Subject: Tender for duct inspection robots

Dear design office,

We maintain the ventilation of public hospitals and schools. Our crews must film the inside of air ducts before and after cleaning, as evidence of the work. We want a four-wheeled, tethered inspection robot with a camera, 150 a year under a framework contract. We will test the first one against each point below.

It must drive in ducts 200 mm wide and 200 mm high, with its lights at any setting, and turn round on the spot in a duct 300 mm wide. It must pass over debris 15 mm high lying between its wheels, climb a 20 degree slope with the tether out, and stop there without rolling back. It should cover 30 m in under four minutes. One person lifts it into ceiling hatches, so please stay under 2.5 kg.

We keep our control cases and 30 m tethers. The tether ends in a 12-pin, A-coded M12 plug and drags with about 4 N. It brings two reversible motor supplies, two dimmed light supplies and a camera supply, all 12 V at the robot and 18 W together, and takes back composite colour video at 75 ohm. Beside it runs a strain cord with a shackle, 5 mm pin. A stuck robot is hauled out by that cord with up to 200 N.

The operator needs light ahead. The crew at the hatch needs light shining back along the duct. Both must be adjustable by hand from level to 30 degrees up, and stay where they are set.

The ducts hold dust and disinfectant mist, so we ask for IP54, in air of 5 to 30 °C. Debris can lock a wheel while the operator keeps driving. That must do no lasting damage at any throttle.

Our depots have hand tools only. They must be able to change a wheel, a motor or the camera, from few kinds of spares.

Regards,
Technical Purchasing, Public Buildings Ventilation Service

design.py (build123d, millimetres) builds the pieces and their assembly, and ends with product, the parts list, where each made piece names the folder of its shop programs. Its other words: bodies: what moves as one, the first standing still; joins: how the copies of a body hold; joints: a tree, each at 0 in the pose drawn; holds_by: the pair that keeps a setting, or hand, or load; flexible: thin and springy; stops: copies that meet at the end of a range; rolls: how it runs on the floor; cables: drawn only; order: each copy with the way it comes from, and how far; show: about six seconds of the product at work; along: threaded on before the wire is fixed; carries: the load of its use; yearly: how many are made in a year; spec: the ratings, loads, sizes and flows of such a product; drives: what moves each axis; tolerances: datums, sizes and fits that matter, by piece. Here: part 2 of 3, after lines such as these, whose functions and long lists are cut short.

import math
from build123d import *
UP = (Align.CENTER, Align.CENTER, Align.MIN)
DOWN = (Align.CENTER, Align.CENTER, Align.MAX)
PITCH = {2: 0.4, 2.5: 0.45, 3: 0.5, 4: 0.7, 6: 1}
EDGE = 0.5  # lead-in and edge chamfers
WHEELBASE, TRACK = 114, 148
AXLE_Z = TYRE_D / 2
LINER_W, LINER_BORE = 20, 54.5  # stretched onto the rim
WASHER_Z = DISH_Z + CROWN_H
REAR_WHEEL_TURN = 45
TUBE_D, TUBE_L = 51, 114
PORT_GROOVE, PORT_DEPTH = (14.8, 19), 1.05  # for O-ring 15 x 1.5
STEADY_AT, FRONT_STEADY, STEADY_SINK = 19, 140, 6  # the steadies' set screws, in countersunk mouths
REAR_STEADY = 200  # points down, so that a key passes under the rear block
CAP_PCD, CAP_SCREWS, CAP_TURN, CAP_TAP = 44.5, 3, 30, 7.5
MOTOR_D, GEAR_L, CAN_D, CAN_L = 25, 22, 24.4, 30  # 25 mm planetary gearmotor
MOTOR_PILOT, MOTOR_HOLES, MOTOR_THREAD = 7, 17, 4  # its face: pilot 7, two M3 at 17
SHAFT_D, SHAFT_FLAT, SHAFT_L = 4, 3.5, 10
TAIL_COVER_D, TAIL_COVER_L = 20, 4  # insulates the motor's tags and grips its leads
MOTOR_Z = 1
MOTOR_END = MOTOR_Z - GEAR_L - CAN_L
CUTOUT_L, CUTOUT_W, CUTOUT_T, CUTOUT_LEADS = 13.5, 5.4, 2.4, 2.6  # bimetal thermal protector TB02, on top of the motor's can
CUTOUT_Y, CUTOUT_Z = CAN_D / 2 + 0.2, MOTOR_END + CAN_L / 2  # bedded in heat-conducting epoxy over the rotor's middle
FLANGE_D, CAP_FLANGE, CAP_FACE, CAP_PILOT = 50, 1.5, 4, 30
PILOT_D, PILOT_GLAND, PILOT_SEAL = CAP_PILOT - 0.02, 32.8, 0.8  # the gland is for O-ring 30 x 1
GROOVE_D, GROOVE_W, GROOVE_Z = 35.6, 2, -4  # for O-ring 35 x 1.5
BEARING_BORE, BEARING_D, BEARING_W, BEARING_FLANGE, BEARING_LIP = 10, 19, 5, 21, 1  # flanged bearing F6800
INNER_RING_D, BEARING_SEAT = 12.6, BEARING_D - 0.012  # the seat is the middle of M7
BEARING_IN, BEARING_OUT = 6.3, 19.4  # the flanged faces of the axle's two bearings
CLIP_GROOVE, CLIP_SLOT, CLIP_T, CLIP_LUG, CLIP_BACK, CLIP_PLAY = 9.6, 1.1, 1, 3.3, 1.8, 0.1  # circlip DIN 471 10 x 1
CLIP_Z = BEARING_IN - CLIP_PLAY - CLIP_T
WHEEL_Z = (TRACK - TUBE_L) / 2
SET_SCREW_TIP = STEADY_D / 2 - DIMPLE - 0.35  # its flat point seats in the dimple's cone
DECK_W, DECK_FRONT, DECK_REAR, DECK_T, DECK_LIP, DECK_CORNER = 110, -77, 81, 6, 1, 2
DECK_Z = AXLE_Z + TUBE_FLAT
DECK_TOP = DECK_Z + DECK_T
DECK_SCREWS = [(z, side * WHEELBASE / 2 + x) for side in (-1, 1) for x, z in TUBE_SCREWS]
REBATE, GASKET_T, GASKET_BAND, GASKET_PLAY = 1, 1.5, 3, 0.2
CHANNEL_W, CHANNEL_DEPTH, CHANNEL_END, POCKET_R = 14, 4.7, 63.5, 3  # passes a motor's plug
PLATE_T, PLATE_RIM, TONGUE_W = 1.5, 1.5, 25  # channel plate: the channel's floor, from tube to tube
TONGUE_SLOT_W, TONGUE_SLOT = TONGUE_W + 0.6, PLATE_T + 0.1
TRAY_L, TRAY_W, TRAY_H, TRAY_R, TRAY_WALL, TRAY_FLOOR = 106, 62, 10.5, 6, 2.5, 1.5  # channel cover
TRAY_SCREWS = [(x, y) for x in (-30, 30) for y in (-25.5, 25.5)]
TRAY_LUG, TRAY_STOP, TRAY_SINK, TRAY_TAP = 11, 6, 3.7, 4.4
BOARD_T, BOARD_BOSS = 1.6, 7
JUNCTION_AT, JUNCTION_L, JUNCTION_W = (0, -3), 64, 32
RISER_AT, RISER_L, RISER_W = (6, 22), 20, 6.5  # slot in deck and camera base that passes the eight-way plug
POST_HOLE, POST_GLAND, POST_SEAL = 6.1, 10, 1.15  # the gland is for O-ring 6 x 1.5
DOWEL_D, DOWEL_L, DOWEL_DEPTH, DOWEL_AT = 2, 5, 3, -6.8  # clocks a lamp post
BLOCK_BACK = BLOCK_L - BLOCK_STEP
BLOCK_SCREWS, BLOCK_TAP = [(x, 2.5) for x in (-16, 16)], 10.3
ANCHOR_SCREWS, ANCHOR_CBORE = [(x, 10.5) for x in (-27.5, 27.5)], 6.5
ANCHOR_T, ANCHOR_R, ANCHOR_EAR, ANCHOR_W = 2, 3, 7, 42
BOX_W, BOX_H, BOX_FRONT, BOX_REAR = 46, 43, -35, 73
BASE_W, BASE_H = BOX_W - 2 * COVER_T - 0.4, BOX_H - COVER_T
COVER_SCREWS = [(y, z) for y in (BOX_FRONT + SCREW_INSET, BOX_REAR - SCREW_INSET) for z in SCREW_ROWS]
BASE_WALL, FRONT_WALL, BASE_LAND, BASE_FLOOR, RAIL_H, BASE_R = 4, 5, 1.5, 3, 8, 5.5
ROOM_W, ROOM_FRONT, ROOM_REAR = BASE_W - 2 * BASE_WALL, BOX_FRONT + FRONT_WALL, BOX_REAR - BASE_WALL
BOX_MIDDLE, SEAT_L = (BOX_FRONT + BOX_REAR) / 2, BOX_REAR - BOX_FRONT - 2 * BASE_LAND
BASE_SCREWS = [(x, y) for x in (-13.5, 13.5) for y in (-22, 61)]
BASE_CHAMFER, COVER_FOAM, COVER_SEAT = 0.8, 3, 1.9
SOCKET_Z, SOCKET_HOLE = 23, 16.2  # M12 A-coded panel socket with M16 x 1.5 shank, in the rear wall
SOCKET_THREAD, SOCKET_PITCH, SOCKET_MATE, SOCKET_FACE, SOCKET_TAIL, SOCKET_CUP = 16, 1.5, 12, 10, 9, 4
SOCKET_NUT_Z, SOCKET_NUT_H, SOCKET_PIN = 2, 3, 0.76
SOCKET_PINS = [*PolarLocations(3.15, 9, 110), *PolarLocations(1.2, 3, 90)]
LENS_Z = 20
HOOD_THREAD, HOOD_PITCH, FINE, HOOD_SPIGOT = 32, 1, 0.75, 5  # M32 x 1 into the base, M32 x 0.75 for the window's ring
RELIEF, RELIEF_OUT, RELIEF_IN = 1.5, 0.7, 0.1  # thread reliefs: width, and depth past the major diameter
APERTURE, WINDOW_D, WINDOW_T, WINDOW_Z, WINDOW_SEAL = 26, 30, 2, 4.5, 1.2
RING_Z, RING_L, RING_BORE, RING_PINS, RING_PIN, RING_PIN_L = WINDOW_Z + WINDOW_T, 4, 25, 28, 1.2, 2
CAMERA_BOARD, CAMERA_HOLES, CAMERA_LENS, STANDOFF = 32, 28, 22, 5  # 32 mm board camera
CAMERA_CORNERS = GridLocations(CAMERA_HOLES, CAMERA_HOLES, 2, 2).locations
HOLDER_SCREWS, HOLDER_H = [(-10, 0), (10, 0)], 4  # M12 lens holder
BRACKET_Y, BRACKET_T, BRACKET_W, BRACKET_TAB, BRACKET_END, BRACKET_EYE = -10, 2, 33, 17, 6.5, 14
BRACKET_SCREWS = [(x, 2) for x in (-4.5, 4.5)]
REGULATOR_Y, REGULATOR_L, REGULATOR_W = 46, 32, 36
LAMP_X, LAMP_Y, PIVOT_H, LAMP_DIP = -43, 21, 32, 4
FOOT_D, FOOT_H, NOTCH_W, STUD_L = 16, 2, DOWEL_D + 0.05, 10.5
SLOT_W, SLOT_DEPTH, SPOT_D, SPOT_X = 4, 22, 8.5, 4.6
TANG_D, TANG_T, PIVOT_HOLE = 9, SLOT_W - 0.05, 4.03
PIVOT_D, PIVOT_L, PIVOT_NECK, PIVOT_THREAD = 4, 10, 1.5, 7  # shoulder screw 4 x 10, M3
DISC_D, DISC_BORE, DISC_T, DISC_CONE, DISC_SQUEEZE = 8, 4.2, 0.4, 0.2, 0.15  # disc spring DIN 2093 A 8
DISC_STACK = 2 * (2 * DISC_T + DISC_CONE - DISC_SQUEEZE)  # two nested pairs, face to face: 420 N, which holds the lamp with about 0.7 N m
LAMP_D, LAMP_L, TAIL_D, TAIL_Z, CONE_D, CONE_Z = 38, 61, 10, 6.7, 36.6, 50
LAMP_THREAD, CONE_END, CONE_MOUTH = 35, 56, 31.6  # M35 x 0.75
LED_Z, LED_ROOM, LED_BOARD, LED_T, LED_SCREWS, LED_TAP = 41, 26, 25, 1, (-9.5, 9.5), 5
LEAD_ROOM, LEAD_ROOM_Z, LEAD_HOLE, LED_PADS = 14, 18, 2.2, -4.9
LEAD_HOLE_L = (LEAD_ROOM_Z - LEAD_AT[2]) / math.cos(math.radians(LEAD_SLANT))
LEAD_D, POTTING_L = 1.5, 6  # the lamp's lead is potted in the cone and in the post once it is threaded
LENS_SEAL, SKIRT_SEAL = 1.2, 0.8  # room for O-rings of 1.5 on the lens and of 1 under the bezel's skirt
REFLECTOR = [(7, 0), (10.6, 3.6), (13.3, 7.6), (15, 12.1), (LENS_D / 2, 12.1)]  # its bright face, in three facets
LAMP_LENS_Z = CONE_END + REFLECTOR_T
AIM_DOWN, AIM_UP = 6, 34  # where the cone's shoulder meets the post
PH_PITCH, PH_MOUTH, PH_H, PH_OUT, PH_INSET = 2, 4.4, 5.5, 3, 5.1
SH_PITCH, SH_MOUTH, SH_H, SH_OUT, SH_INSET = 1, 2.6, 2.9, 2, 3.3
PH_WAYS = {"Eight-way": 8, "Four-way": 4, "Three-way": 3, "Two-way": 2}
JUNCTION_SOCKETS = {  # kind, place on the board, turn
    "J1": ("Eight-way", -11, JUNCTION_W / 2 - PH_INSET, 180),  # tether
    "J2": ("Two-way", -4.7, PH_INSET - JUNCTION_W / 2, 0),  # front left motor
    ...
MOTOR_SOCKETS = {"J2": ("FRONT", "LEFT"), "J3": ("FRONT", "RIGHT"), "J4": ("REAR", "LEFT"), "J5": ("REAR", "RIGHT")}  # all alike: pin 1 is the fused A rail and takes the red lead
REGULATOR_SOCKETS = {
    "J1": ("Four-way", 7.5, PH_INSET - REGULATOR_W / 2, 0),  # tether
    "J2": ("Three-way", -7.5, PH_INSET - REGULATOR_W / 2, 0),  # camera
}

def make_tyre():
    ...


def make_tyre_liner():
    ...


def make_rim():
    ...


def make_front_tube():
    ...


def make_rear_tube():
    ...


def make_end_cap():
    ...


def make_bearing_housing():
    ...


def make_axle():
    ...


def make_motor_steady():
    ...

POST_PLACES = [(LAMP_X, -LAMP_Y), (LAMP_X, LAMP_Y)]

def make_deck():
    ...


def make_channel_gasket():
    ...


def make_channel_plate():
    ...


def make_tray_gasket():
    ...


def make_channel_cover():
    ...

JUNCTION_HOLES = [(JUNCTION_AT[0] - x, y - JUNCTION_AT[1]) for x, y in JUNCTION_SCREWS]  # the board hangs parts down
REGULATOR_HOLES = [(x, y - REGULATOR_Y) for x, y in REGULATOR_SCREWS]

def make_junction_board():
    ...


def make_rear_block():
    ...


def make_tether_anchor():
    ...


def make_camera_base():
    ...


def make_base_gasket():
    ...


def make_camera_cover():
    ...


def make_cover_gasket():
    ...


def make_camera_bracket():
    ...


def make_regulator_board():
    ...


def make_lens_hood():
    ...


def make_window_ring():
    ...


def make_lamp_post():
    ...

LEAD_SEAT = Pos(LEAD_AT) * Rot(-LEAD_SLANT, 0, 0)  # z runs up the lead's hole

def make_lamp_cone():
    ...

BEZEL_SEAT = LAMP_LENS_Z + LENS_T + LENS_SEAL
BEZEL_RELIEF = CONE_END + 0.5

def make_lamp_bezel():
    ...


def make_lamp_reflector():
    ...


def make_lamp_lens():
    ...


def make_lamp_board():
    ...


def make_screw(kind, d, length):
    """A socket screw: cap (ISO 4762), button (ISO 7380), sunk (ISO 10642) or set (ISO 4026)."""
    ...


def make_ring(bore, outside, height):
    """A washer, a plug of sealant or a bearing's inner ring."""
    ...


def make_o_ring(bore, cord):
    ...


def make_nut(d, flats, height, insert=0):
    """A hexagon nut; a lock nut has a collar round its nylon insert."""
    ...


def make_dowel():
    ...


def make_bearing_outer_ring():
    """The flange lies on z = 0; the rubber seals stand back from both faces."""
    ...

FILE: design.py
def make_circlip():
    inner, lug_w, gap, eye = CLIP_GROOVE / 2, 3, 2.4, 1.5
    across = (gap + lug_w) / 2
    with BuildPart() as clip:
        with BuildSketch():
            with Locations((0, 0.2 * CLIP_BACK)):
                Circle(inner + 0.8 * CLIP_BACK)
            with Locations((-across, -0.6 * inner), (across, -0.6 * inner)):
                Rectangle(lug_w, inner + CLIP_LUG, align=(Align.CENTER, Align.MAX))
            Circle(inner + CLIP_LUG, mode=Mode.INTERSECT)
            Circle(inner, mode=Mode.SUBTRACT)
            Rectangle(gap, inner + 2 * CLIP_LUG, align=(Align.CENTER, Align.MAX), mode=Mode.SUBTRACT)
            with Locations(*[(side * across, -math.sqrt((inner + CLIP_LUG - eye) ** 2 - across ** 2)) for side in (-1, 1)]):
                Circle(eye / 2, mode=Mode.SUBTRACT)
        extrude(amount=CLIP_T)
    return clip.part


def make_pivot_screw():
    """The shoulder's end lies on z = 0; the thread points to -z."""
    head, top = 7 / 2, PIVOT_L + 3
    with BuildPart() as screw:
        with BuildSketch(Plane.XZ):
            Polygon((0, -PIVOT_THREAD), (1.2, -PIVOT_THREAD), (3 / 2, 0.3 - PIVOT_THREAD), (3 / 2, -PIVOT_NECK), (1.1, -PIVOT_NECK), (1.1, 0), (PIVOT_D / 2 - 0.12, 0), (PIVOT_D / 2, 0.12),
                    (PIVOT_D / 2, PIVOT_L - 1), (0.47 * PIVOT_D, PIVOT_L - 1), (0.47 * PIVOT_D, PIVOT_L), (head, PIVOT_L), (head, top - 0.28), (head - 0.28, top), (0, top), align=None)
        revolve(axis=Axis.Z)
        with BuildSketch(Plane.XY.offset(top)):
            RegularPolygon(2 / 2, 6, major_radius=False)
        extrude(amount=-1.5, mode=Mode.SUBTRACT)
    return screw.part


def make_disc_spring():
    """Drawn free, its outer edge on z = 0."""
    with BuildPart() as disc:
        with BuildSketch(Plane.XZ):
            Polygon((DISC_D / 2, 0), (DISC_D / 2, DISC_T), (DISC_BORE / 2, DISC_T + DISC_CONE), (DISC_BORE / 2, DISC_CONE), align=None)
        revolve(axis=Axis.Z)
    return disc.part


def make_gearmotor():
    end = -GEAR_L - CAN_L
    with BuildPart() as motor:
        Cylinder(MOTOR_D / 2, GEAR_L, align=DOWN)
        chamfer(motor.edges().filter_by(GeomType.CIRCLE), 0.4)
        with BuildSketch(Plane.XY.offset(-5), Plane.XY.offset(2 - GEAR_L)):  # joints of front cover, ring gear and motor flange
            Circle(MOTOR_D / 2)
            Circle(MOTOR_D / 2 - 0.4, mode=Mode.SUBTRACT)
        extrude(amount=0.5, mode=Mode.SUBTRACT)
        Cylinder(CAN_D / 2, -end, align=DOWN)
        fillet(motor.edges().group_by(Axis.Z)[0], 0.7)
        Cylinder(MOTOR_PILOT / 2 - 0.015, 2, align=UP)
        with Locations((0, 0, end)):
            Cylinder(TAIL_COVER_D / 2, TAIL_COVER_L, align=DOWN)
        chamfer(motor.edges().group_by(Axis.Z)[0], EDGE)
        with GridLocations(MOTOR_HOLES, 0, 2, 1):
            Cylinder(3 / 2, MOTOR_THREAD, align=DOWN, mode=Mode.SUBTRACT)
        Cylinder(SHAFT_D / 2 + 0.05, 8, mode=Mode.SUBTRACT)
    return motor.part


def make_gearmotor_shaft():
    with BuildPart() as shaft:
        with Locations((0, 0, SHAFT_L)):
            Cylinder(SHAFT_D / 2 - 0.005, SHAFT_L + 4, align=DOWN)
        chamfer(shaft.edges().group_by(Axis.Z)[-1], 0.4)
        with Locations((SHAFT_FLAT, 0, SHAFT_L)):
            Box(SHAFT_D, SHAFT_D, SHAFT_L - 2.5, align=DOWN, mode=Mode.SUBTRACT)
    return shaft.part


def make_motor_cutout():
    """It lies on y = 0; its two leads leave toward -z."""
    with BuildPart() as cutout:
        Box(CUTOUT_W, CUTOUT_T, CUTOUT_L, align=(Align.CENTER, Align.MIN, Align.CENTER))
        fillet(cutout.edges().filter_by(Axis.Z).group_by(Axis.Y)[-1], CUTOUT_T / 4)
    return cutout.part


def make_cutout_bed():
    """The epoxy between the motor's round can and the cut-out's flat case."""
    with BuildPart() as bed:
        with BuildSketch():
            Rectangle(CUTOUT_W, CUTOUT_Y, align=(Align.CENTER, Align.MIN))
            Circle(CAN_D / 2, mode=Mode.SUBTRACT)
        extrude(amount=CUTOUT_L / 2, both=True)
    return bed.part


def make_camera_module():
    with BuildPart() as module:
        with BuildSketch():
            RectangleRounded(CAMERA_BOARD, CAMERA_BOARD, 1.5)
            with Locations(*CAMERA_CORNERS, *HOLDER_SCREWS):
                Circle(2.2 / 2, mode=Mode.SUBTRACT)
        extrude(amount=BOARD_T)
        with Locations((0, -7)):
            Box(10, 10, 1.2, align=DOWN)
        with Locations((0, 3)):
            Box(8, 4, 4.5, align=DOWN)  # socket
    return module.part


def make_camera_lens():
    with BuildPart() as lens:
        with BuildSketch():
            Rectangle(16, 16)
            SlotCenterToCenter(math.dist(*HOLDER_SCREWS), 4.5)
            with Locations(*HOLDER_SCREWS):
                Circle(2 / 2, mode=Mode.SUBTRACT)
        extrude(amount=HOLDER_H)
        with BuildSketch(Plane.XZ):  # holder, M12 x 0.5 barrel, focusing ring
            Polygon((0, 0), (7, 0), (7, 12), (6, 12), (6, CAMERA_LENS - 5), (7, CAMERA_LENS - 5), (7, CAMERA_LENS), (5.5, CAMERA_LENS), (4, CAMERA_LENS - 1.2), (0, CAMERA_LENS - 0.4), align=None)
        revolve(axis=Axis.Z)
    return lens.part


def make_standoff():
    with BuildPart() as standoff:
        with BuildSketch():
            RegularPolygon(4 / 2, 6, major_radius=False)
        extrude(amount=STANDOFF)
        Cylinder(2 / 2, 3, align=DOWN)
        with Locations((0, 0, STANDOFF)):
            Cylinder(2 / 2, 3.5, align=DOWN, mode=Mode.SUBTRACT)
    return standoff.part


def make_window():
    with BuildPart() as window:
        Cylinder(WINDOW_D / 2, WINDOW_T, align=UP)
    return window.part


def make_socket_shell():
    """Its flange seats on z = 0, inside the wall; the tether's plug screws in from +z."""
    with BuildPart() as shell:
        with Locations((0, 0, -SOCKET_TAIL)):
            Cylinder(SOCKET_THREAD / 2, SOCKET_TAIL + SOCKET_FACE, align=UP)
        Cylinder(20 / 2, 3, align=DOWN)
        chamfer(shell.edges().group_by(Axis.Z)[-1], 0.4)
        Hole(SOCKET_MATE / 2)
    return shell.part


def make_socket_insert():
    with BuildPart() as insert:
        with Locations((0, 0, -SOCKET_TAIL)):
            Cylinder(SOCKET_MATE / 2 - 0.03, SOCKET_TAIL + 1, align=UP)
            Cylinder(8.4 / 2, SOCKET_TAIL + SOCKET_FACE - 0.5, align=UP)
        with Locations((0, 8.4 / 2, 1)):  # A coding
            Box(0.9, 0.7, SOCKET_FACE, align=UP, mode=Mode.SUBTRACT)
        with Locations(*SOCKET_PINS):
            Hole(SOCKET_PIN / 2 + 0.23)
    return insert.part


def make_socket_contacts():
    start, end = -SOCKET_TAIL - SOCKET_CUP, SOCKET_FACE - 0.8
    with BuildPart() as contacts:
        with BuildSketch(Plane.XY.offset(start)), Locations(*SOCKET_PINS):
            Circle(SOCKET_PIN / 2 + 0.2)
        extrude(amount=end - start)
        for z, depth in ((end, 1 - SOCKET_FACE), (start, SOCKET_CUP - 0.8)):  # for the plug's pins, and for the solder
            with BuildSketch(Plane.XY.offset(z)), Locations(*SOCKET_PINS):
                Circle(SOCKET_PIN / 2 + 0.02)
            extrude(amount=depth, mode=Mode.SUBTRACT)
    return contacts.part


def make_socket_nut():
    with BuildPart() as nut:
        with BuildSketch(Plane.XY.offset(SOCKET_NUT_Z)):
            RegularPolygon(19 / 2, 6, major_radius=False)
            Circle(SOCKET_THREAD / 2 + 0.04, mode=Mode.SUBTRACT)
        extrude(amount=SOCKET_NUT_H)
    return nut.part


def make_sh_plug():
    """Its wires leave toward -y."""
    with BuildPart() as plug:
        with Locations((0, -SH_MOUTH, SH_H / 2)):
            Box(2 * SH_PITCH + 0.6, 3, 1.9, align=(Align.CENTER, Align.MIN, Align.CENTER))
            Box(2 * SH_PITCH + 1, SH_OUT, 2.8, align=(Align.CENTER, Align.MAX, Align.CENTER))
    return plug.part


def make_sh_socket():
    plug = make_sh_plug()
    with BuildPart() as socket:
        with Locations((0, -SH_MOUTH)):
            Box(2 * SH_PITCH + 2, 4.25, SH_H, align=(Align.CENTER, Align.MIN, Align.MIN))
        with Locations((0, 2)):  # solder tails
            with GridLocations(SH_PITCH, 0, 2, 1):
                Box(0.3, 1, 0.3, align=UP)
        add(plug, mode=Mode.SUBTRACT)
    return socket.part


def make_ph_plug(ways):
    """Its wires leave toward -y; the rib on top is its key."""
    with BuildPart() as plug:
        with Locations((0, -PH_MOUTH, PH_H / 2)):
            Box(ways * PH_PITCH + 1.1, 4.5, 3.6, align=(Align.CENTER, Align.MIN, Align.CENTER))
            Box(ways * PH_PITCH + 1.8, PH_OUT, 4.5, align=(Align.CENTER, Align.MAX, Align.CENTER))
            Box(ways * PH_PITCH - 2.5, 3, PH_H / 2, align=(Align.CENTER, Align.MIN, Align.MIN))
    return plug.part


def make_ph_socket(ways):
    plug = make_ph_plug(ways)
    with BuildPart() as socket:
        with Locations((0, -PH_MOUTH)):
            Box(ways * PH_PITCH + 3.9, 6, PH_H, align=(Align.CENTER, Align.MIN, Align.MIN))
        with Locations((0, 2.8)):  # solder tails
            with GridLocations(PH_PITCH, 0, ways, 1):
                Box(0.5, 2.6, 0.5, align=UP)
        add(plug, mode=Mode.SUBTRACT)
    return socket.part


# ---------------------------------------------------------------- places

def axle_frame(side, y, x):
    """z outward along an axle, y up."""
    return Plane((side * x, y, AXLE_Z), (0, side, 0), (side, 0, 0)).location


WHEELS = {"front left wheel": (1, -WHEELBASE / 2), "front right wheel": (-1, -WHEELBASE / 2), "rear left wheel": (1, WHEELBASE / 2), "rear right wheel": (-1, WHEELBASE / 2)}
TUBES = [axle_frame(1, -WHEELBASE / 2, 0), axle_frame(-1, WHEELBASE / 2, 0)]
DRIVES = [axle_frame(side, y, TUBE_L / 2) for side, y in WHEELS.values()]
SPINS = [drive * Rot(0, 0, REAR_WHEEL_TURN * (y > 0)) for drive, (_, y) in zip(DRIVES, WHEELS.values())]
RIMS = [spin * Pos(0, 0, WHEEL_Z) for spin in SPINS]
STEADIES = [tube * Pos(0, 0, k * way * STEADY_AT) for tube, way in zip(TUBES, (1, -1)) for k in (1, -1)]
SET_SCREWS = [steady * Rot(0, 0, FRONT_STEADY if y < 0 else REAR_STEADY) * Pos(SET_SCREW_TIP, 0) * Rot(0, 90, 0) for steady, (_, y) in zip(STEADIES, WHEELS.values())]  # z outward from the tip
DECK, TOP = Pos(0, 0, DECK_Z), Pos(0, 0, DECK_TOP)
BLOCK = Pos(0, DECK_REAR, DECK_Z)
FLIP, REARWARD, FORWARD = Rot(180, 0, 0), Rot(-90, 0, 0), Rot(90, 0, 0)
ANCHOR = BLOCK * Pos(0, BLOCK_BACK + ANCHOR_T) * FORWARD
SOCKET = TOP * Pos(0, ROOM_REAR, SOCKET_Z) * REARWARD
TRAY = DECK * Pos(0, 0, -PLATE_T - TRAY_H)
JUNCTION = DECK * Pos(*JUNCTION_AT) * Rot(0, 180, 0)
REGULATOR = TOP * Pos(0, REGULATOR_Y, RAIL_H)
HOOD = TOP * Pos(0, BOX_FRONT, LENS_Z) * FORWARD
CAMERA = TOP * Pos(0, BRACKET_Y - STANDOFF, LENS_Z) * FORWARD
POSTS = [TOP * Pos(place) for place in POST_PLACES]
PIVOTS = [post * Pos(-SPOT_X, 0, PIVOT_H) * Rot(0, -90, 0) for post in POSTS]  # z outward from the springs' seat
NUT_SEATS = [post * Pos(SPOT_X, 0, PIVOT_H) * Rot(0, 90, 0) for post in POSTS]
DISCS = [Pos(0, 0, DISC_STACK / 2) * turn * Pos(0, 0, k * DISC_T) for turn, nest in ((FLIP, (1, 0)), (Rot(), (0, 1))) for k in nest]
BEARINGS = [Pos(0, 0, BEARING_IN), Pos(0, 0, BEARING_OUT) * FLIP]
LAMPS = [POSTS[0] * Pos(0, 0, PIVOT_H) * Rot(90 + LAMP_DIP, 0, 0), POSTS[1] * Pos(0, 0, PIVOT_H) * Rot(0, 0, 180) * FORWARD]
PLUGS = {(name, ref): (kind, board * Pos(x, y, BOARD_T) * Rot(0, 0, turn))
         for name, board, sockets in (("Junction", JUNCTION, JUNCTION_SOCKETS), ("Regulator", REGULATOR, REGULATOR_SOCKETS)) for ref, (kind, x, y, turn) in sockets.items()}


def plugs(kind):
    return [place for its, place in PLUGS.values() if its == kind]


if __name__ == "__main__":
    cap, housing, axle, steady = make_end_cap(), make_bearing_housing(), make_axle(), make_motor_steady()
    rim, tyre, liner, motor, shaft = make_rim(), make_tyre(), make_tyre_liner(), make_gearmotor(), make_gearmotor_shaft()
    cutout, cutout_bed = make_motor_cutout(), make_cutout_bed()
    post, cone, bezel, reflector, lens, lamp_board = make_lamp_post(), make_lamp_cone(), make_lamp_bezel(), make_lamp_reflector(), make_lamp_lens(), make_lamp_board()
    inner_ring, outer_ring, circlip = make_ring(BEARING_BORE, INNER_RING_D, BEARING_W), make_bearing_outer_ring(), make_circlip()
    cap_seal, housing_seal, port_seal, post_seal, lens_seal, bezel_seal = (make_o_ring(*size) for size in ((35, 1.5), (30, 1), (15, 1.5), (6, 1.5), (31, 1.5), (33, 1)))
    washer_3, washer_4, post_nut, pivot_nut = make_ring(3.2, 7, 0.5), make_ring(4.3, 9, 0.8), make_nut(6, 10, 5.2), make_nut(3, 5.5, 2.4, 1.6)
    standoff, dowel, pivot_screw, disc, potting = make_standoff(), make_dowel(), make_pivot_screw(), make_disc_spring(), make_ring(LEAD_D, LEAD_HOLE - 0.04, POTTING_L)
    cap_2x4, cap_2x5, cap_25x12, cap_3x8, cap_3x10, cap_4x10, cap_4x35 = (make_screw("cap", *size) for size in ((2, 4), (2, 5), (2.5, 12), (3, 8), (3, 10), (4, 10), (4, 35)))
    button_3x6, button_3x25, sunk_3x6, sunk_3x10, set_4x8 = make_screw("button", 3, 6), make_screw("button", 3, 25), make_screw("sunk", 3, 6), make_screw("sunk", 3, 10), make_screw("set", 4, 8)
    socket = {kind: make_ph_socket(ways) for kind, ways in PH_WAYS.items()} | {"Small": make_sh_socket()}
    plug = {kind: make_ph_plug(ways) for kind, ways in PH_WAYS.items()} | {"Small": make_sh_plug()}
    cap_holes = PolarLocations(CAP_PCD / 2, CAP_SCREWS, CAP_TURN).locations
    assembly = Compound(children=[
        DECK * make_deck(),  # Deck-1
        DECK * Pos(0, 0, REBATE - GASKET_T) * make_channel_gasket(),  # Channel gasket-1
        DECK * Pos(0, 0, -PLATE_T) * make_channel_plate(),  # Channel plate-1
        TUBES[0] * make_front_tube(),  # Front tube-1
        TUBES[1] * make_rear_tube(),  # Rear tube-1
        *[DECK * Pos(0, side * WHEELBASE / 2, -(PLATE_T + TONGUE_SLOT + PORT_DEPTH) / 2) * port_seal for side in (-1, 1)],  # Port O-ring
        *[TOP * Pos(x, y, -0.04) * sunk_3x10 for x, y in DECK_SCREWS],  # Deck screw, thread lock
        *[place * cap for place in DRIVES],  # End cap
        *[place * Pos(0, 0, GROOVE_Z) * cap_seal for place in DRIVES],  # Cap O-ring
        *[place * Pos(0, 0, MOTOR_Z) * motor for place in DRIVES],  # Gearmotor
        *[place * Pos(0, 0, MOTOR_Z) * shaft for place in SPINS],  # Gearmotor shaft
        *[place * Pos(0, 0, CUTOUT_Z) * cutout_bed for place in DRIVES],  # Cut-out bed
        *[place * Pos(0, CUTOUT_Y, CUTOUT_Z) * cutout for place in DRIVES],  # Motor cut-out
        *[place * Pos(k * MOTOR_HOLES / 2, 0, CAP_FACE - 0.04) * sunk_3x6 for place in DRIVES for k in (-1, 1)],  # Motor screw, thread lock
        *[place * steady for place in STEADIES],  # Motor steady
        *[place * Pos(0, 0, 8) * set_4x8 for place in SET_SCREWS],  # Steady screw, thread lock
        *[place * housing for place in DRIVES],  # Bearing housing
        *[place * Pos(0, 0, CAP_FLANGE + PILOT_SEAL / 2) * housing_seal for place in DRIVES],  # Housing O-ring
        *[place * seat * outer_ring for place in DRIVES for seat in BEARINGS],  # Bearing outer ring
        *[place * seat * inner_ring for place in SPINS for seat in BEARINGS],  # Bearing inner ring
        *[place * axle for place in SPINS],  # Axle
        *[place * Pos(0, 0, CLIP_Z) * circlip for place in SPINS],  # Axle circlip
        *[place * hole * Pos(0, 0, CAP_FACE) * cap_3x10 for place in DRIVES for hole in cap_holes],  # Cap screw, thread lock
        *[place * rim for place in RIMS],  # Rim
        *[place * tyre for place in RIMS],  # Tyre
        *[place * Pos(0, 0, -LINER_W / 2) * liner for place in RIMS],  # Tyre liner
        *[place * Pos(0, 0, WASHER_Z) * washer_4 for place in RIMS],  # Wheel washer
        *[place * Pos(0, 0, WASHER_Z + 0.8) * cap_4x10 for place in RIMS],  # Wheel screw, thread lock
        DECK * Pos(0, 0, -PLATE_T - GASKET_T) * make_tray_gasket(),  # Tray gasket-1
        TRAY * make_channel_cover(),  # Channel cover-1
        *[TRAY * Pos(x, y, TRAY_SINK) * FLIP * cap_25x12 for x, y in TRAY_SCREWS],  # Channel screw
        JUNCTION * make_junction_board(),  # Junction board-1
        *[JUNCTION * Pos(x, y, BOARD_T) * button_3x6 for x, y in JUNCTION_HOLES],  # Board screw
        REGULATOR * make_regulator_board(),  # Regulator board-1
        *[REGULATOR * Pos(x, y, BOARD_T) * button_3x6 for x, y in REGULATOR_HOLES],  # Board screw
        *[place * socket["Eight-way"] for place in plugs("Eight-way")],  # Eight-way socket
        *[place * plug["Eight-way"] for place in plugs("Eight-way")],  # Eight-way plug
        *[place * socket["Four-way"] for place in plugs("Four-way")],  # Four-way socket
        *[place * plug["Four-way"] for place in plugs("Four-way")],  # Four-way plug
        *[place * socket["Three-way"] for place in plugs("Three-way")],  # Three-way socket
        *[place * plug["Three-way"] for place in plugs("Three-way")],  # Three-way plug
        *[place * socket["Two-way"] for place in plugs("Two-way")],  # Two-way socket
        *[place * plug["Two-way"] for place in plugs("Two-way")],  # Two-way plug
        *[place * socket["Small"] for place in plugs("Small")],  # Small socket
        *[place * plug["Small"] for place in plugs("Small")],  # Small plug
        BLOCK * make_rear_block(),  # Rear block-1
        ANCHOR * make_tether_anchor(),  # Tether anchor-1
        *[BLOCK * Pos(x, 0, z) * FORWARD * button_3x25 for x, z in ANCHOR_SCREWS],  # Anchor screw, thread lock
        *[ANCHOR * Pos(place) * FLIP * washer_4 for place in BLOCK_SCREWS],  # Block washer
        *[ANCHOR * Pos(place) * FLIP * Pos(0, 0, 0.8) * cap_4x35 for place in BLOCK_SCREWS],  # Block screw
        TOP * make_camera_base(),  # Camera base-1
        TOP * Pos(0, 0, REBATE - GASKET_T) * make_base_gasket(),  # Base gasket-1
        *[TOP * Pos(x, y, BASE_FLOOR) * cap_3x8 for x, y in BASE_SCREWS],  # Base screw, thread lock
        SOCKET * make_socket_shell(),  # Tether socket-1
        SOCKET * make_socket_insert(),  # Tether socket insert-1
        SOCKET * make_socket_contacts(),  # Tether socket contacts-1
        SOCKET * Pos(0, 0, BASE_WALL - SOCKET_NUT_Z) * make_socket_nut(),  # Tether socket nut-1
        TOP * make_camera_bracket(),  # Camera bracket-1
        *[TOP * Pos(x, y, RAIL_H + BRACKET_T) * cap_3x8 for x, y in BRACKET_SCREWS],  # Bracket screw
        *[CAMERA * corner * Pos(0, 0, -STANDOFF) * standoff for corner in CAMERA_CORNERS],  # Camera standoff
        CAMERA * make_camera_module(),  # Camera module-1
        CAMERA * Pos(0, 0, BOARD_T) * make_camera_lens(),  # Camera lens-1
        *[CAMERA * corner * Pos(0, 0, BOARD_T) * cap_2x4 for corner in CAMERA_CORNERS],  # Camera screw
        *[CAMERA * Pos(x, y) * FLIP * cap_2x5 for x, y in HOLDER_SCREWS],  # Holder screw
        HOOD * make_lens_hood(),  # Lens hood-1
        HOOD * Pos(0, 0, WINDOW_Z - WINDOW_SEAL / 2) * make_o_ring(27, 1.5),  # Window O-ring-1
        HOOD * Pos(0, 0, WINDOW_Z) * make_window(),  # Window-1
        HOOD * Pos(0, 0, RING_Z) * make_window_ring(),  # Window ring-1
        TOP * Pos(0, BOX_MIDDLE, BASE_H - COVER_FOAM) * make_cover_gasket(),  # Cover gasket-1
        TOP * make_camera_cover(),  # Camera cover-1
        *[TOP * Pos(side * BOX_W / 2, y, z) * Rot(0, side * 90, 0) * button_3x6 for side in (1, -1) for y, z in COVER_SCREWS],  # Cover screw, thread lock
        *[place * post for place in POSTS],  # Lamp post
        *[place * Pos(DOWEL_AT, 0, -DOWEL_DEPTH) * dowel for place in POSTS],  # Post dowel
        *[place * Pos(0, 0, -POST_SEAL / 2) * post_seal for place in POSTS],  # Post O-ring
        *[place * Pos(0, 0, PIVOT_H - SLOT_DEPTH - POTTING_L) * potting for place in POSTS],  # Post potting
        *[place * Pos(0, 0, REBATE - DECK_T) * FLIP * post_nut for place in POSTS],  # Post nut, thread lock
        *[place * Pos(0, 0, DISC_STACK - PIVOT_L) * pivot_screw for place in PIVOTS],  # Pivot screw
        *[place * seat * disc for place in PIVOTS for seat in DISCS],  # Disc spring
        *[place * washer_3 for place in NUT_SEATS],  # Pivot washer
        *[place * Pos(0, 0, 0.5) * pivot_nut for place in NUT_SEATS],  # Pivot lock nut
        *[place * cone for place in LAMPS],  # Lamp cone
        *[place * LEAD_SEAT * potting for place in LAMPS],  # Cone potting
        *[place * Pos(0, 0, LED_Z) * lamp_board for place in LAMPS],  # Lamp board
        *[place * Pos(x, 0, LED_Z + LED_T) * cap_2x5 for place in LAMPS for x in LED_SCREWS],  # Lamp screw
        *[place * Pos(0, 0, LAMP_LENS_Z - REFLECTOR[-1][1]) * reflector for place in LAMPS],  # Lamp reflector
        *[place * Pos(0, 0, LAMP_LENS_Z) * lens for place in LAMPS],  # Lamp lens
        *[place * Pos(0, 0, BEZEL_SEAT - LENS_SEAL / 2) * lens_seal for place in LAMPS],  # Lens O-ring
        *[place * Pos(0, 0, CONE_Z + RELIEF / 2) * bezel_seal for place in LAMPS],  # Bezel O-ring
        *[place * bezel for place in LAMPS],  # Lamp bezel
    ])


# ---------------------------------------------------------------- wiring

def on(place, point, way, body="chassis"):
    """A cable's point and heading, given in a piece's own frame."""
    start = (place * Pos(*point)).position
    return [body, [round(v, 2) for v in start], [round(v, 3) for v in ((place * Pos(Vector(point) + Vector(way))).position - start).normalized()]]


def at_plug(board, ref, x=0, way=1):
    """Where a lead goes into a plug, or with way = -1 comes out of it."""
    kind, place = PLUGS[board, ref]
    return on(place, (x, -SH_MOUTH - SH_OUT, SH_H / 2) if kind == "Small" else (x, -PH_MOUTH - PH_OUT, PH_H / 2), (0, way, 0))


def motor_wires():
    """All four drives are wired alike: pin 1, red lead, cut-out, motor, black lead, pin 2. The leads rise through the tube's port and run along the channel."""
    wires, level, bend, d, apart = [], CHANNEL_DEPTH / 2, 3.8, 1.2, 0.7
    lead_x, lead_y, lead_z = CUTOUT_LEADS / 2, CUTOUT_Y + CUTOUT_T / 2, CUTOUT_Z - CUTOUT_L / 2
    tail_y, tail_z = TAIL_COVER_D / 2, MOTOR_END - TAIL_COVER_L / 2
    for drive, (side, y), ref in zip(DRIVES, WHEELS.values(), MOTOR_SOCKETS):
        way, middle = -math.copysign(1, y), side * (TUBE_L / 2 + tail_z)
        red = [on(drive, (lead_x, lead_y, lead_z), (0, 0, -1)), on(drive, (lead_x, lead_y, tail_z + apart + bend), (0, 0, -1)), on(drive, (lead_x, lead_y + bend, tail_z + apart), (0, 1, 0))]
        black = [on(drive, (0, tail_y, tail_z - apart), (0, 1, 0))]
        for k, finish, start in ((1, "red plastic", red), (-1, "black plastic", black)):
            port_x, port_y, _ = start[-1][1]
            wires.append({"d": d, "finish": finish, "through": [
                *start,
                on(DECK, (port_x, port_y, level - bend), (0, 0, 1)),
                on(DECK, (port_x, port_y + way * bend, level), (0, way, 0)),
                on(DECK, (middle, -way * (TRAY_W + WHEELBASE) / 4, level + k * apart), (0, way, 0)),
                on(DECK, (middle + way * k * apart, -way * (TRAY_W + 1) / 2, level), (0, way, 0)),
                at_plug("Junction", ref, -k * PH_PITCH / 2)]})
        wires.append({"d": d, "finish": "red plastic", "through": [
            on(drive, (-lead_x, lead_y, lead_z), (0, 0, -1)), on(drive, (-lead_x, lead_y, tail_z + bend), (0, 0, -1)), on(drive, (-lead_x, lead_y - bend, tail_z), (0, -1, 0))]})
    return wires


def tether_wires():
    """The socket's leads: motor cores and lamp cores down the riser to the junction board, camera pair and coaxial line to the regulator board."""
    cups, (_, riser_y) = -SOCKET_TAIL - SOCKET_CUP, RISER_AT
    return [*[{"d": 2.2, "finish": finish, "through": [
                on(SOCKET, (2.4, row, cups), (0, 0, -1)),
                on(TOP, (x, riser_y + 9, SOCKET_Z - row), (0, -1, 0)),
                on(TOP, (x, riser_y, SOCKET_Z - 9), (0, 0, -1)),
                on(DECK, (x, riser_y, CHANNEL_DEPTH / 2), (0, 0, -1)),
                at_plug("Junction", "J1", pin)]}
              for x, row, pin, finish in ((8, -1.3, -3, "blue plastic"), (14, 1.3, 3, "grey plastic"))],
            {"d": 2.2, "finish": "white plastic", "through": [
                on(SOCKET, (-2, 0, cups), (0, 0, -1)),
                on(TOP, (3, riser_y + 4, SOCKET_Z + 4), (0, -1, 0)),
                on(TOP, (4, riser_y - 3.5, SOCKET_Z - 3.5), (0, 0, -1)),
                at_plug("Regulator", "J1", -2)]}]


def lamp_lead(k, body, ref):
    """From the lamp's board, out under the tang, in a bow that pays out as the lamp is raised, down the post and over to its plug."""
    back = (1, -1)[k]
    return {"d": LEAD_D, "finish": "black plastic", "through": [
        on(LAMPS[k], (0, LED_PADS, LED_Z), (0, 0, -1), body),
        on(LAMPS[k] * LEAD_SEAT, (0, 0, LEAD_HOLE_L + 1), (0, 0, -1), body),
        on(LAMPS[k] * LEAD_SEAT, (0, 0, 0), (0, 0, -1), body),
        on(LAMPS[k], (0, -TAIL_D / 2 - LEAD_D, TANG_D / 2), (0, 0, -1), body),
        on(POSTS[k], (0, 3.5 * back, PIVOT_H - 13), (0, 0, -1)),
        on(POSTS[k], (0, 0, PIVOT_H - SLOT_DEPTH), (0, 0, -1)),
        on(POSTS[k], (0, 0, -STUD_L + 0.3), (0, 0, -1)),
        on(POSTS[k], (0, 4.8 * back, -STUD_L - 4.5), (0, back, 0)),
        at_plug("Junction", ref)]}


def camera_lead():
    return {"d": 2.2, "finish": "grey plastic", "through": [
        at_plug("Regulator", "J2", way=-1), on(CAMERA, (0, 3, -STANDOFF - BRACKET_T - 2), (0, 0, 1)), on(CAMERA, (0, 3, -4.5), (0, 0, 1))]}


# ---------------------------------------------------------------- product

def copies(name, count, first=1):
    return [f"{name}-{k}" for k in range(first, first + count)]


def made(name, material, finish, **more):
    return {name: {"folder": name.lower().replace(" ", "_"), "material": material, "finish": finish, **more}}


def thread(male, d, pitch, start, end):
    return {"male": male, "d": d, "pitch": pitch, "from": list(start), "to": list(end)}


def put(names, way, travel):
    return {"put": [names] if isinstance(names, str) else names, "from": [round(v, 4) for v in way], "travel": travel}


def heading(place, way=(0, 0, 1)):
    return on(place, (0, 0, 0), way)[2]


def bearing(n):
    return [f"Bearing outer ring-{n}", f"Bearing inner ring-{n}"]

def drive_steps(n):
    """Steady, motor and hub of wheel n. Each bearing is pressed in by its flange; the axle slides into them, and the hub onto the motor's shaft."""
    out, back = heading(DRIVES[n - 1]), heading(DRIVES[n - 1], (0, 0, -1))
    return [put(f"Motor steady-{n}", out, 45), put(f"Steady screw, thread lock-{n}", heading(SET_SCREWS[n - 1]), 12),
            {"group": f"drive {n}", "steps": [
                {"put": [f"End cap-{n}"]}, put(f"Cap O-ring-{n}", back, 10), put(f"Housing O-ring-{n}", out, 6),
                {"group": f"motor {n}", "steps": [  # the cut-out is bonded on and wired into the red lead
                    {"put": [f"Gearmotor-{n}", f"Gearmotor shaft-{n}"]}, {"put": [f"Cut-out bed-{n}"], "in_place": "poured"}, put(f"Motor cut-out-{n}", ABOVE, 5)]},
                put(f"@motor {n}", back, 25), put(copies("Motor screw, thread lock", 2, 2 * n - 1), out, 15)]},
            put(f"@drive {n}", out, 60),
            {"group": f"hub {n}", "steps": [
                {"put": [f"Bearing housing-{n}"]}, put(bearing(2 * n - 1), back, 12), put(bearing(2 * n), out, 8), put(f"Axle-{n}", out, 18), put(f"Axle circlip-{n}", back, 8)]},
            put(f"@hub {n}", out, 15), put(copies("Cap screw, thread lock", CAP_SCREWS, CAP_SCREWS * (n - 1) + 1), out, 25)]


def axle_steps(n, tube):
    """An axle is built and tried on the bench. Each motor's plug is drawn out of the port as its drive slides in; the steady screws are tightened last."""
    return [{"group": f"axle {n}", "steps": [{"put": [tube]}, *drive_steps(2 * n - 1), *drive_steps(2 * n), put(f"Port O-ring-{n}", ABOVE, 6)]},
            put(f"@axle {n}", BELOW, 30), put(copies("Deck screw, thread lock", 4, 4 * n - 3), ABOVE, 15)]


def wheel_steps(n):
    out = heading(DRIVES[n - 1])
    return [put([f"{name}-{n}" for name in WHEEL_PARTS], out, 35), put(f"Wheel washer-{n}", out, 10), put(f"Wheel screw, thread lock-{n}", out, 20)]


def lamp_steps(n):
    """The lead's bare end goes up the post and into the cone and is soldered to the board; both holes are potted afterwards. Its plug passes the deck's hole and the nut."""
    out = heading(LAMPS[n - 1])
    return [{"group": f"lamp {n}", "steps": [
                {"put": [f"Lamp cone-{n}"]}, put(f"Lamp post-{n}", BELOW, 15),
                {"group": f"pivot {n}", "steps": [{"put": [f"Pivot screw-{n}"]}, *[put(disc, LEFT, 20) for disc in reversed(copies("Disc spring", 4, 4 * n - 3))]]},
                put(f"@pivot {n}", RIGHT, 20), put(f"Pivot washer-{n}", LEFT, 10), put(f"Pivot lock nut-{n}", LEFT, 10),
                put(f"Lamp board-{n}", out, 20), put(copies("Lamp screw", 2, 2 * n - 1), out, 22),
                *[{"put": [f"{name} potting-{n}"], "in_place": "poured"} for name in ("Cone", "Post")],
                put(f"Lamp reflector-{n}", out, 16), put(f"Lamp lens-{n}", out, 8), put(f"Lens O-ring-{n}", out, 8), put(f"Bezel O-ring-{n}", out, 14), put(f"Lamp bezel-{n}", out, 14),
                put(f"Post O-ring-{n}", BELOW, 12)]},
            put(f"@lamp {n}", ABOVE, 15), put(f"Post nut, thread lock-{n}", BELOW, 10)]


def board_steps(board, way, screws):
    """A board with its sockets, as it comes from the line; then its screws."""
    sockets = [f"{kind} socket-{n}" for (its, _), (kind, n) in PLUG_NAMES.items() if its == board]
    return [{"group": board, "steps": [{"put": [f"{board} board-1"]}, *[put(socket, way, 8) for socket in sockets]]}, put(f"@{board}", way, 45), put(screws, way, 45)]


def plug_steps(board):
    return [put(f"{kind} plug-{n}", heading(PLUGS[key][1], AHEAD), 5) for key, (kind, n) in PLUG_NAMES.items() if key[0] == board]


ABOVE, BELOW, AHEAD, BEHIND, LEFT, RIGHT = (0, 0, 1), (0, 0, -1), (0, -1, 0), (0, 1, 0), (1, 0, 0), (-1, 0, 0)
PLUG_NAMES = {key: (kind, plugs(kind).index(place) + 1) for key, (kind, place) in PLUGS.items()}
ALUMINIUM, BLACK, GENERAL = "aluminium 6061-T6", "black anodised", "ISO 2768-mK"
GEARMOTOR = "planetary gear motor 25 mm, 135:1, 12 V, 37 rpm, 0.35 N m, 0.3 A, with suppression capacitor, end cover and leads"
WHEEL = "1:10 buggy wheel, 2.2 inch dish rim with 12 mm hexagon, spiked tyre 85 x 32 and foam liner, ready glued"
WHEEL_PARTS = {"Rim": ("PA6", "white plastic", 17), "Tyre": ("rubber NR", "black rubber", 30), "Tyre liner": ("foam", "grey foam", 2)}
BEARING = "flanged ball bearing F6800-2RS, 10 x 19 x 5, flange 21 x 1, rubber seals, C0 840 N"
TETHER_SOCKET = "circular connector M12 A, 12 pins, panel, rear mount, 30 V, 1.5 A"
WHEEL_RPM = 37

product = {
    "name": "Four-wheeled duct inspection robot",
    "yearly": 150,
    "pieces": {
        **made("Deck", ALUMINIUM, BLACK),
        **made("Front tube", ALUMINIUM, BLACK),
        **made("Rear tube", ALUMINIUM, BLACK),
        **made("End cap", ALUMINIUM, BLACK),
        **made("Bearing housing", ALUMINIUM, BLACK),
        **made("Axle", "stainless steel 303", "stainless steel"),
        **made("Motor steady", "acetal (POM)", "white plastic"),
        **made("Channel gasket", "foam", "black foam"),  # closed-cell EPDM, as are all four gaskets
        **made("Channel plate", "aluminium 5052-H32", BLACK),
        **made("Tray gasket", "foam", "black foam"),
        **made("Channel cover", ALUMINIUM, BLACK),
        **made("Junction board", "FR4", "green plastic"),  # the finish of all three boards is solder mask
        **made("Regulator board", "FR4", "green plastic"),
        **made("Rear block", ALUMINIUM, BLACK),
        **made("Tether anchor", "stainless steel 304", "stainless steel"),
        **made("Camera base", ALUMINIUM, BLACK, threads=[thread(False, HOOD_THREAD, HOOD_PITCH, (0, BOX_FRONT, LENS_Z), (0, ROOM_FRONT, LENS_Z))]),
        **made("Base gasket", "foam", "black foam"),
        **made("Camera cover", "aluminium 5052-H32", "black paint"),  # powder coat
        **made("Cover gasket", "foam", "black foam"),
        **made("Camera bracket", "aluminium 5052-H32", "aluminium"),
        **made("Lens hood", ALUMINIUM, BLACK, threads=[thread(True, HOOD_THREAD, HOOD_PITCH, (0, 0, -HOOD_SPIGOT), (0, 0, -RELIEF)), thread(False, HOOD_THREAD, FINE, (0, 0, RING_Z + RING_L), (0, 0, RING_Z + RELIEF))]),
        **made("Window ring", "acetal (POM)", "black plastic", threads=[thread(True, HOOD_THREAD, FINE, (0, 0, 0), (0, 0, RING_L))]),
        **made("Lamp post", "stainless steel 303", "stainless steel"),
        **made("Lamp cone", ALUMINIUM, BLACK, threads=[thread(True, LAMP_THREAD, FINE, (0, 0, CONE_END), (0, 0, CONE_Z + RELIEF))]),
        **made("Lamp bezel", ALUMINIUM, BLACK, threads=[thread(False, LAMP_THREAD, FINE, (0, 0, CONE_Z + RELIEF), (0, 0, BEZEL_RELIEF - RELIEF))]),
        **made("Lamp reflector", "aluminium 1050-H14", "aluminium"),
        **made("Lamp lens", "acrylic", "clear"),
        **made("Lamp board", "FR4", "white plastic"),
        "Gearmotor": {"bought": GEARMOTOR, "material": "steel and zinc", "finish": "zinc steel", "grams": 88,
                      "threads": [thread(False, 3, PITCH[3], (k * MOTOR_HOLES / 2, 0, 0), (k * MOTOR_HOLES / 2, 0, -MOTOR_THREAD)) for k in (-1, 1)]},
        "Gearmotor shaft": {"bought": GEARMOTOR, "material": "steel C45", "finish": "steel", "grams": 1.3},
        "Motor cut-out": {"bought": "bimetal thermal cut-out TB02, 13.5 x 5.4 x 2.4, normally closed, opens at 65 C +-5, resets itself, 24 V DC 2 A, with leads",
                          "material": "PBT", "finish": "white plastic", "grams": 0.4},
        "Cut-out bed": {"bought": "heat-conducting epoxy resin, 1.3 W/m K", "material": "epoxy resin", "finish": "grey plastic", "grams": 0.045},
        **{name: {"bought": WHEEL, "material": material, "finish": finish, "grams": grams} for name, (material, finish, grams) in WHEEL_PARTS.items()},
        "Bearing outer ring": {"bought": BEARING, "material": "bearing steel 100Cr6", "finish": "steel", "grams": 4.3},
        "Bearing inner ring": {"bought": BEARING, "material": "bearing steel 100Cr6", "finish": "steel", "grams": 1.7},
        "Axle circlip": {"bought": "shaft circlip DIN 471 10 x 1, groove 9.6 x 1.1", "material": "spring steel", "finish": "blackened spring steel", "grams": 0.427},
        "Cap O-ring": {"bought": "ORING 35x1.5"},
        "Housing O-ring": {"bought": "ORING 30x1"},
        "Port O-ring": {"bought": "ORING 15x1.5"},
        "Post O-ring": {"bought": "ORING 6x1.5"},
        "Window O-ring": {"bought": "ORING 27x1.5"},
        "Lens O-ring": {"bought": "ORING 31x1.5"},
        "Bezel O-ring": {"bought": "ORING 33x1"},
        "Window": {"bought": "clear glass window 30 x 2, edges ground", "material": "glass", "finish": "clear", "grams": 3.5},
        "Camera module": {"bought": "colour board camera 32 x 32, composite video, 5 V 0.45 W", "material": "FR4", "finish": "green plastic", "grams": 7},
        "Camera lens": {"bought": "M12 x 0.5 wide-angle board lens, f 3.6 mm, in a metal holder, holes 20 apart", "material": "glass and aluminium", "finish": BLACK, "grams": 7,
                        "threads": [thread(False, 2, PITCH[2], (x, y, 0), (x, y, HOLDER_H)) for x, y in HOLDER_SCREWS]},
        "Camera standoff": {"bought": "male-female hexagon standoff M2 x 5 + 3, 4 across flats, brass", "material": "brass", "finish": "brass", "grams": 0.58,
                            "threads": [thread(True, 2, PITCH[2], (0, 0, 0), (0, 0, -3)), thread(False, 2, PITCH[2], (0, 0, STANDOFF), (0, 0, 1.5))]},
        **{f"{name} potting": {"bought": "polyurethane potting resin", "material": "polyurethane resin", "finish": "black rubber", "grams": 0.015} for name in ("Post", "Cone")},
        # The socket comes with an O-ring under its flange, which is not drawn
        "Tether socket": {"bought": TETHER_SOCKET, "material": "brass, nickel plated", "finish": "nickel", "grams": 17.1,
                          "threads": [thread(True, SOCKET_THREAD, SOCKET_PITCH, (0, 0, 0), (0, 0, SOCKET_FACE)), thread(False, SOCKET_MATE, 1, (0, 0, 1), (0, 0, SOCKET_FACE))]},
        "Tether socket insert": {"bought": TETHER_SOCKET, "material": "pa66", "finish": "black plastic", "grams": 2.0},
        "Tether socket contacts": {"bought": TETHER_SOCKET, "material": "brass, gold plated", "finish": "gold", "grams": 1.58},
        "Tether socket nut": {"bought": TETHER_SOCKET, "material": "brass, nickel plated", "finish": "nickel", "grams": 2.8,
                              "threads": [thread(False, SOCKET_THREAD, SOCKET_PITCH, (0, 0, SOCKET_NUT_Z), (0, 0, SOCKET_NUT_Z + SOCKET_NUT_H))]},
        **{f"{kind} {half}": {"bought": f"JST {series} connector, {part}, {ways} ways, keyed, {amps} A", "material": "pa66", "finish": "#e8e2cf plastic", "grams": grams * ways}
           for series, kinds, amps, grams in (("PH", PH_WAYS, 2, 0.1), ("SH", {"Small": 2}, 1, 0.02)) for kind, ways in kinds.items()
           for half, part in (("socket", "side-entry header"), ("plug", "housing with crimp contacts"))},
        "Deck screw, thread lock": {"bought": "ISO10642 M3x10", "finish": "blackened steel"},
        "Motor screw, thread lock": {"bought": "ISO10642 M3x6"},
        "Steady screw, thread lock": {"bought": "ISO4026 M4x8", "finish": "stainless steel"},
        "Cap screw, thread lock": {"bought": "ISO4762 M3x10"},
        "Wheel washer": {"bought": "ISO7089 M4", "finish": "stainless steel"},
        "Wheel screw, thread lock": {"bought": "ISO4762 M4x10", "finish": "stainless steel"},  # 0.5 N m only: it clamps nylon, and the hexagon carries the torque
        "Channel screw": {"bought": "ISO4762 M2.5x12"},
        "Board screw": {"bought": "ISO7380 M3x6"},
        "Block screw": {"bought": "ISO4762 M4x35"},
        "Block washer": {"bought": "ISO7089 M4"},
        "Anchor screw, thread lock": {"bought": "ISO7380 M3x25", "finish": "blackened steel"},
        "Base screw, thread lock": {"bought": "ISO4762 M3x8"},
        "Bracket screw": {"bought": "ISO4762 M3x8"},
        "Camera screw": {"bought": "ISO4762 M2x4"},
        "Holder screw": {"bought": "ISO4762 M2x5"},
        "Cover screw, thread lock": {"bought": "ISO7380 M3x6", "finish": "blackened steel"},
        "Post nut, thread lock": {"bought": "ISO4032 M6"},
        "Post dowel": {"bought": "ISO2338 2x5"},
        "Pivot screw": {"bought": "shoulder screw 4 x 10, M3, 12.9", "material": "alloy steel 12.9", "finish": "zinc steel", "grams": 2.1,
                        "threads": [thread(True, 3, PITCH[3], (0, 0, -PIVOT_NECK), (0, 0, -PIVOT_THREAD))]},
        "Disc spring": {"bought": "disc spring DIN 2093 A, 8 x 4.2 x 0.4, 210 N", "material": "spring steel 51CrV4", "finish": "zinc steel", "grams": 0.11, "flexible": True},
        "Pivot washer": {"bought": "ISO7089 M3", "finish": "blackened steel"},
        "Pivot lock nut": {"bought": "ISO10511 M3", "finish": "blackened steel"},  # drawn up 0.6 of a turn from snug, and can be taken up again
        "Lamp screw": {"bought": "ISO4762 M2x5"},
    },
    "bodies": {
        "chassis": ["Deck-1"],
        **{wheel: [*(f"{name}-{n}" for name in ("Gearmotor shaft", "Axle", "Axle circlip", *WHEEL_PARTS, "Wheel washer", "Wheel screw, thread lock")), *copies("Bearing inner ring", 2, 2 * n - 1)]
           for n, wheel in enumerate(WHEELS, 1)},
        **{lamp: [*(f"{name}-{n}" for name in ("Lamp cone", "Cone potting", "Lamp board", "Lamp reflector", "Lamp lens", "Lens O-ring", "Bezel O-ring", "Lamp bezel")), *copies("Lamp screw", 2, 2 * n - 1)]
           for n, lamp in enumerate(("front lamp", "rear lamp"), 1)},
    },
    "joins": [
        *[[ring, f"Bearing housing-{n}", "press"] for n in range(1, 5) for ring in copies("Bearing outer ring", 2, 2 * n - 1)],
        *[[ring, f"Axle-{n}", "glue"] for n in range(1, 5) for ring in copies("Bearing inner ring", 2, 2 * n - 1)],  # retaining compound, against creep
        *[[f"Axle circlip-{n}", f"Axle-{n}", "snap"] for n in range(1, 5)],
        *[join for n in range(1, 5) for join in ([f"Cut-out bed-{n}", f"Gearmotor-{n}", "glue"], [f"Motor cut-out-{n}", f"Cut-out bed-{n}", "glue"])],
        *[[f"{kind} socket-{n}", f"{board} board-1", "solder"] for (board, _), (kind, n) in PLUG_NAMES.items()],
        *[[f"{kind} plug-{n}", f"{kind} socket-{n}", "press"] for kind, n in PLUG_NAMES.values()],  # the plug's own friction lock
        *[join for n in (1, 2) for join in ([f"Post potting-{n}", f"Lamp post-{n}", "glue"], [f"Cone potting-{n}", f"Lamp cone-{n}", "glue"], [f"Post dowel-{n}", "Deck-1", "press"])],
        ["Tether socket insert-1", "Tether socket-1", "glue"],  # potted by the socket's maker
        ["Channel gasket-1", "Deck-1", "glue"], ["Tray gasket-1", "Channel plate-1", "glue"],  # the foam is self-adhesive
        ["Base gasket-1", "Camera base-1", "glue"], ["Cover gasket-1", "Camera cover-1", "glue"],
    ],
    "joints": [
        *[{"name": wheel, "type": "hinge", "on": "chassis", "moves": wheel, "at": [side * TRACK / 2, y, AXLE_Z], "axis": [1, 0, 0]} for wheel, (side, y) in WHEELS.items()],
        # The lamps are aimed by hand; they dip no further because deck and tyres lie under their heads.
        {"name": "front lamp", "type": "hinge", "on": "chassis", "moves": "front lamp", "at": [LAMP_X, -LAMP_Y, DECK_TOP + PIVOT_H], "axis": [-1, 0, 0],
         "range": [LAMP_DIP - AIM_DOWN, LAMP_DIP + AIM_UP], "holds_by": ["Lamp post-1", "Lamp cone-1"]},
        {"name": "rear lamp", "type": "hinge", "on": "chassis", "moves": "rear lamp", "at": [LAMP_X, LAMP_Y, DECK_TOP + PIVOT_H], "axis": [1, 0, 0],
         "range": [-AIM_DOWN, AIM_UP], "holds_by": ["Lamp post-2", "Lamp cone-2"]},
    ],
    "stops": [{"joint": lamp, "at": dip + end, "between": [f"Lamp cone-{n}", f"Lamp post-{n}"]}
              for n, lamp, dip in ((1, "front lamp", LAMP_DIP), (2, "rear lamp", 0)) for end in (-AIM_DOWN, AIM_UP)],
    "drives": [{"joint": wheel, "by": [f"Gearmotor-{n}", f"Gearmotor shaft-{n}"], "rated": 0.35, "peak": 0.8, "speed": WHEEL_RPM * 6, "brake": False} for n, wheel in enumerate(WHEELS, 1)],
    "rolls": {"along": [0, -1, 0], "wheels": [[wheel, f"Tyre-{n}"] for n, wheel in enumerate(WHEELS, 1)]},
    # All rails come from the control box's 18 V supply, over 30 m of tether (cores of 0.25 mm2, 4.3 ohm a loop), to the M12 socket in the camera's rear wall.
    # Left and right rail: pulses of +-18 V from one PWM bridge each, held to a mean of 12 V at the robot; 0.6 A rated, limited to 1.4 A; blue four-core lead to J1 of the junction board.
    #   Each has a 24 V suppressor and feeds its side's two motors (0.3 A rated, 0.7 A peak) by J2 to J5, red and black wires.
    #   Both motors of a side have the same polarity. The two sides' motors face opposite ways, so the box drives the bridges in opposite senses to run straight.
    #   Each motor has a 0.5 A, 30 V resettable fuse that holds its rated current in the warm belly too, and trips at 1 A, under the bridge's limit: it guards the wiring against a short.
    #   A jammed motor draws less than that, so each has a thermal cut-out on its can, in its red lead, that opens at 65 C whatever the throttle.
    # The box's latching stop switch opens both rails. The drives have no brakes or encoders.
    # Front and rear lamp rail: 12 V from a dimmer each, 0.1 A; grey four-core lead to J1, fuses, J6 and J7, a thin round twin lead down each post to its lamp board.
    # Camera rail: 12 V, 0.1 A; white lead to the regulator board, which has its fuse and gives the camera 5 V, 90 mA.
    # Video: 1 V into 75 ohm, from the camera over the regulator board to the coaxial line in the white lead.
    "cables": [*motor_wires(), *tether_wires(), camera_lead(), lamp_lead(0, "front lamp", "J6"), lamp_lead(1, "rear lamp", "J7")],
    "order": [
        # Every lead comes with its plug on and tested, and every opening on its way passes that plug.
        {"put": ["Deck-1"]}, put(copies("Post dowel", 2), ABOVE, 6),
        {"group": "tail", "steps": [{"put": ["Rear block-1"]}, put("Tether anchor-1", BEHIND, 8), put(copies("Anchor screw, thread lock", 2), AHEAD, 30)]},
        put("@tail", BEHIND, 10), put(copies("Block washer", 2), BEHIND, 5), put(copies("Block screw", 2), BEHIND, 40),
        put("Channel gasket-1", BELOW, 10),
        {"group": "plate", "steps": [{"put": ["Channel plate-1"]}, put("Tray gasket-1", BELOW, 5)]}, put("@plate", BELOW, 10),
        *axle_steps(1, "Front tube-1"), *axle_steps(2, "Rear tube-1"),  # the motors' plugs go through the plate's ports and along the channel first
        {"group": "camera base", "steps": [{"put": ["Camera base-1"]}, put("Base gasket-1", BELOW, 5)]},
        put("@camera base", ABOVE, 20), put(copies("Base screw, thread lock", 4), ABOVE, 50),
        {"group": "camera", "steps": [
            {"put": ["Camera bracket-1"]}, put(copies("Camera standoff", 4), AHEAD, 8),
            {"group": "camera head", "steps": [{"put": ["Camera module-1"]}, put("Camera lens-1", AHEAD, 8), put(copies("Holder screw", 2), BEHIND, 8)]},
            put("@camera head", AHEAD, 10), put(copies("Camera screw", 4), AHEAD, 10)]},
        {"put": ["@camera"], "path": [[0, 0, 5], [0, 11, 0], [0, 0, 40]]}, put(copies("Bracket screw", 2), ABOVE, 45),
        *board_steps("Regulator", ABOVE, copies("Board screw", 2, 3)),
        {"put": ["Tether socket-1", "Tether socket insert-1", "Tether socket contacts-1"], "path": [[0, -12, 0], [0, 0, 35]]}, put("Tether socket nut-1", BEHIND, 8), *plug_steps("Regulator"),
        {"group": "hood", "steps": [{"put": ["Lens hood-1"]}, put("Window O-ring-1", AHEAD, 20), put("Window-1", AHEAD, 20), put("Window ring-1", AHEAD, 20)]},
        put("@hood", AHEAD, 12),  # screwed in with thread sealant
        {"group": "cover", "steps": [{"put": ["Camera cover-1"]}, put("Cover gasket-1", BELOW, 45)]},
        put("@cover", ABOVE, 45), put(copies("Cover screw, thread lock", 4), LEFT, 10), put(copies("Cover screw, thread lock", 4, 5), RIGHT, 10),
        *lamp_steps(1), *lamp_steps(2),
        *board_steps("Junction", BELOW, copies("Board screw", 2)), *plug_steps("Junction"),
        put("Channel cover-1", BELOW, 50), put(copies("Channel screw", 4), BELOW, 20),
        *[step for n in range(1, 5) for step in wheel_steps(n)],
    ],
    "show": [
        {"light": True, "seconds": 0.5},
        {"move": {"roll": 140}, "seconds": 2},
        {"move": {"front lamp": 28, "rear lamp": 24}, "seconds": 1},
        {"move": {"front lamp": 0, "rear lamp": 0}, "seconds": 1},
        {"move": {"roll": 0}, "seconds": 2},
    ],
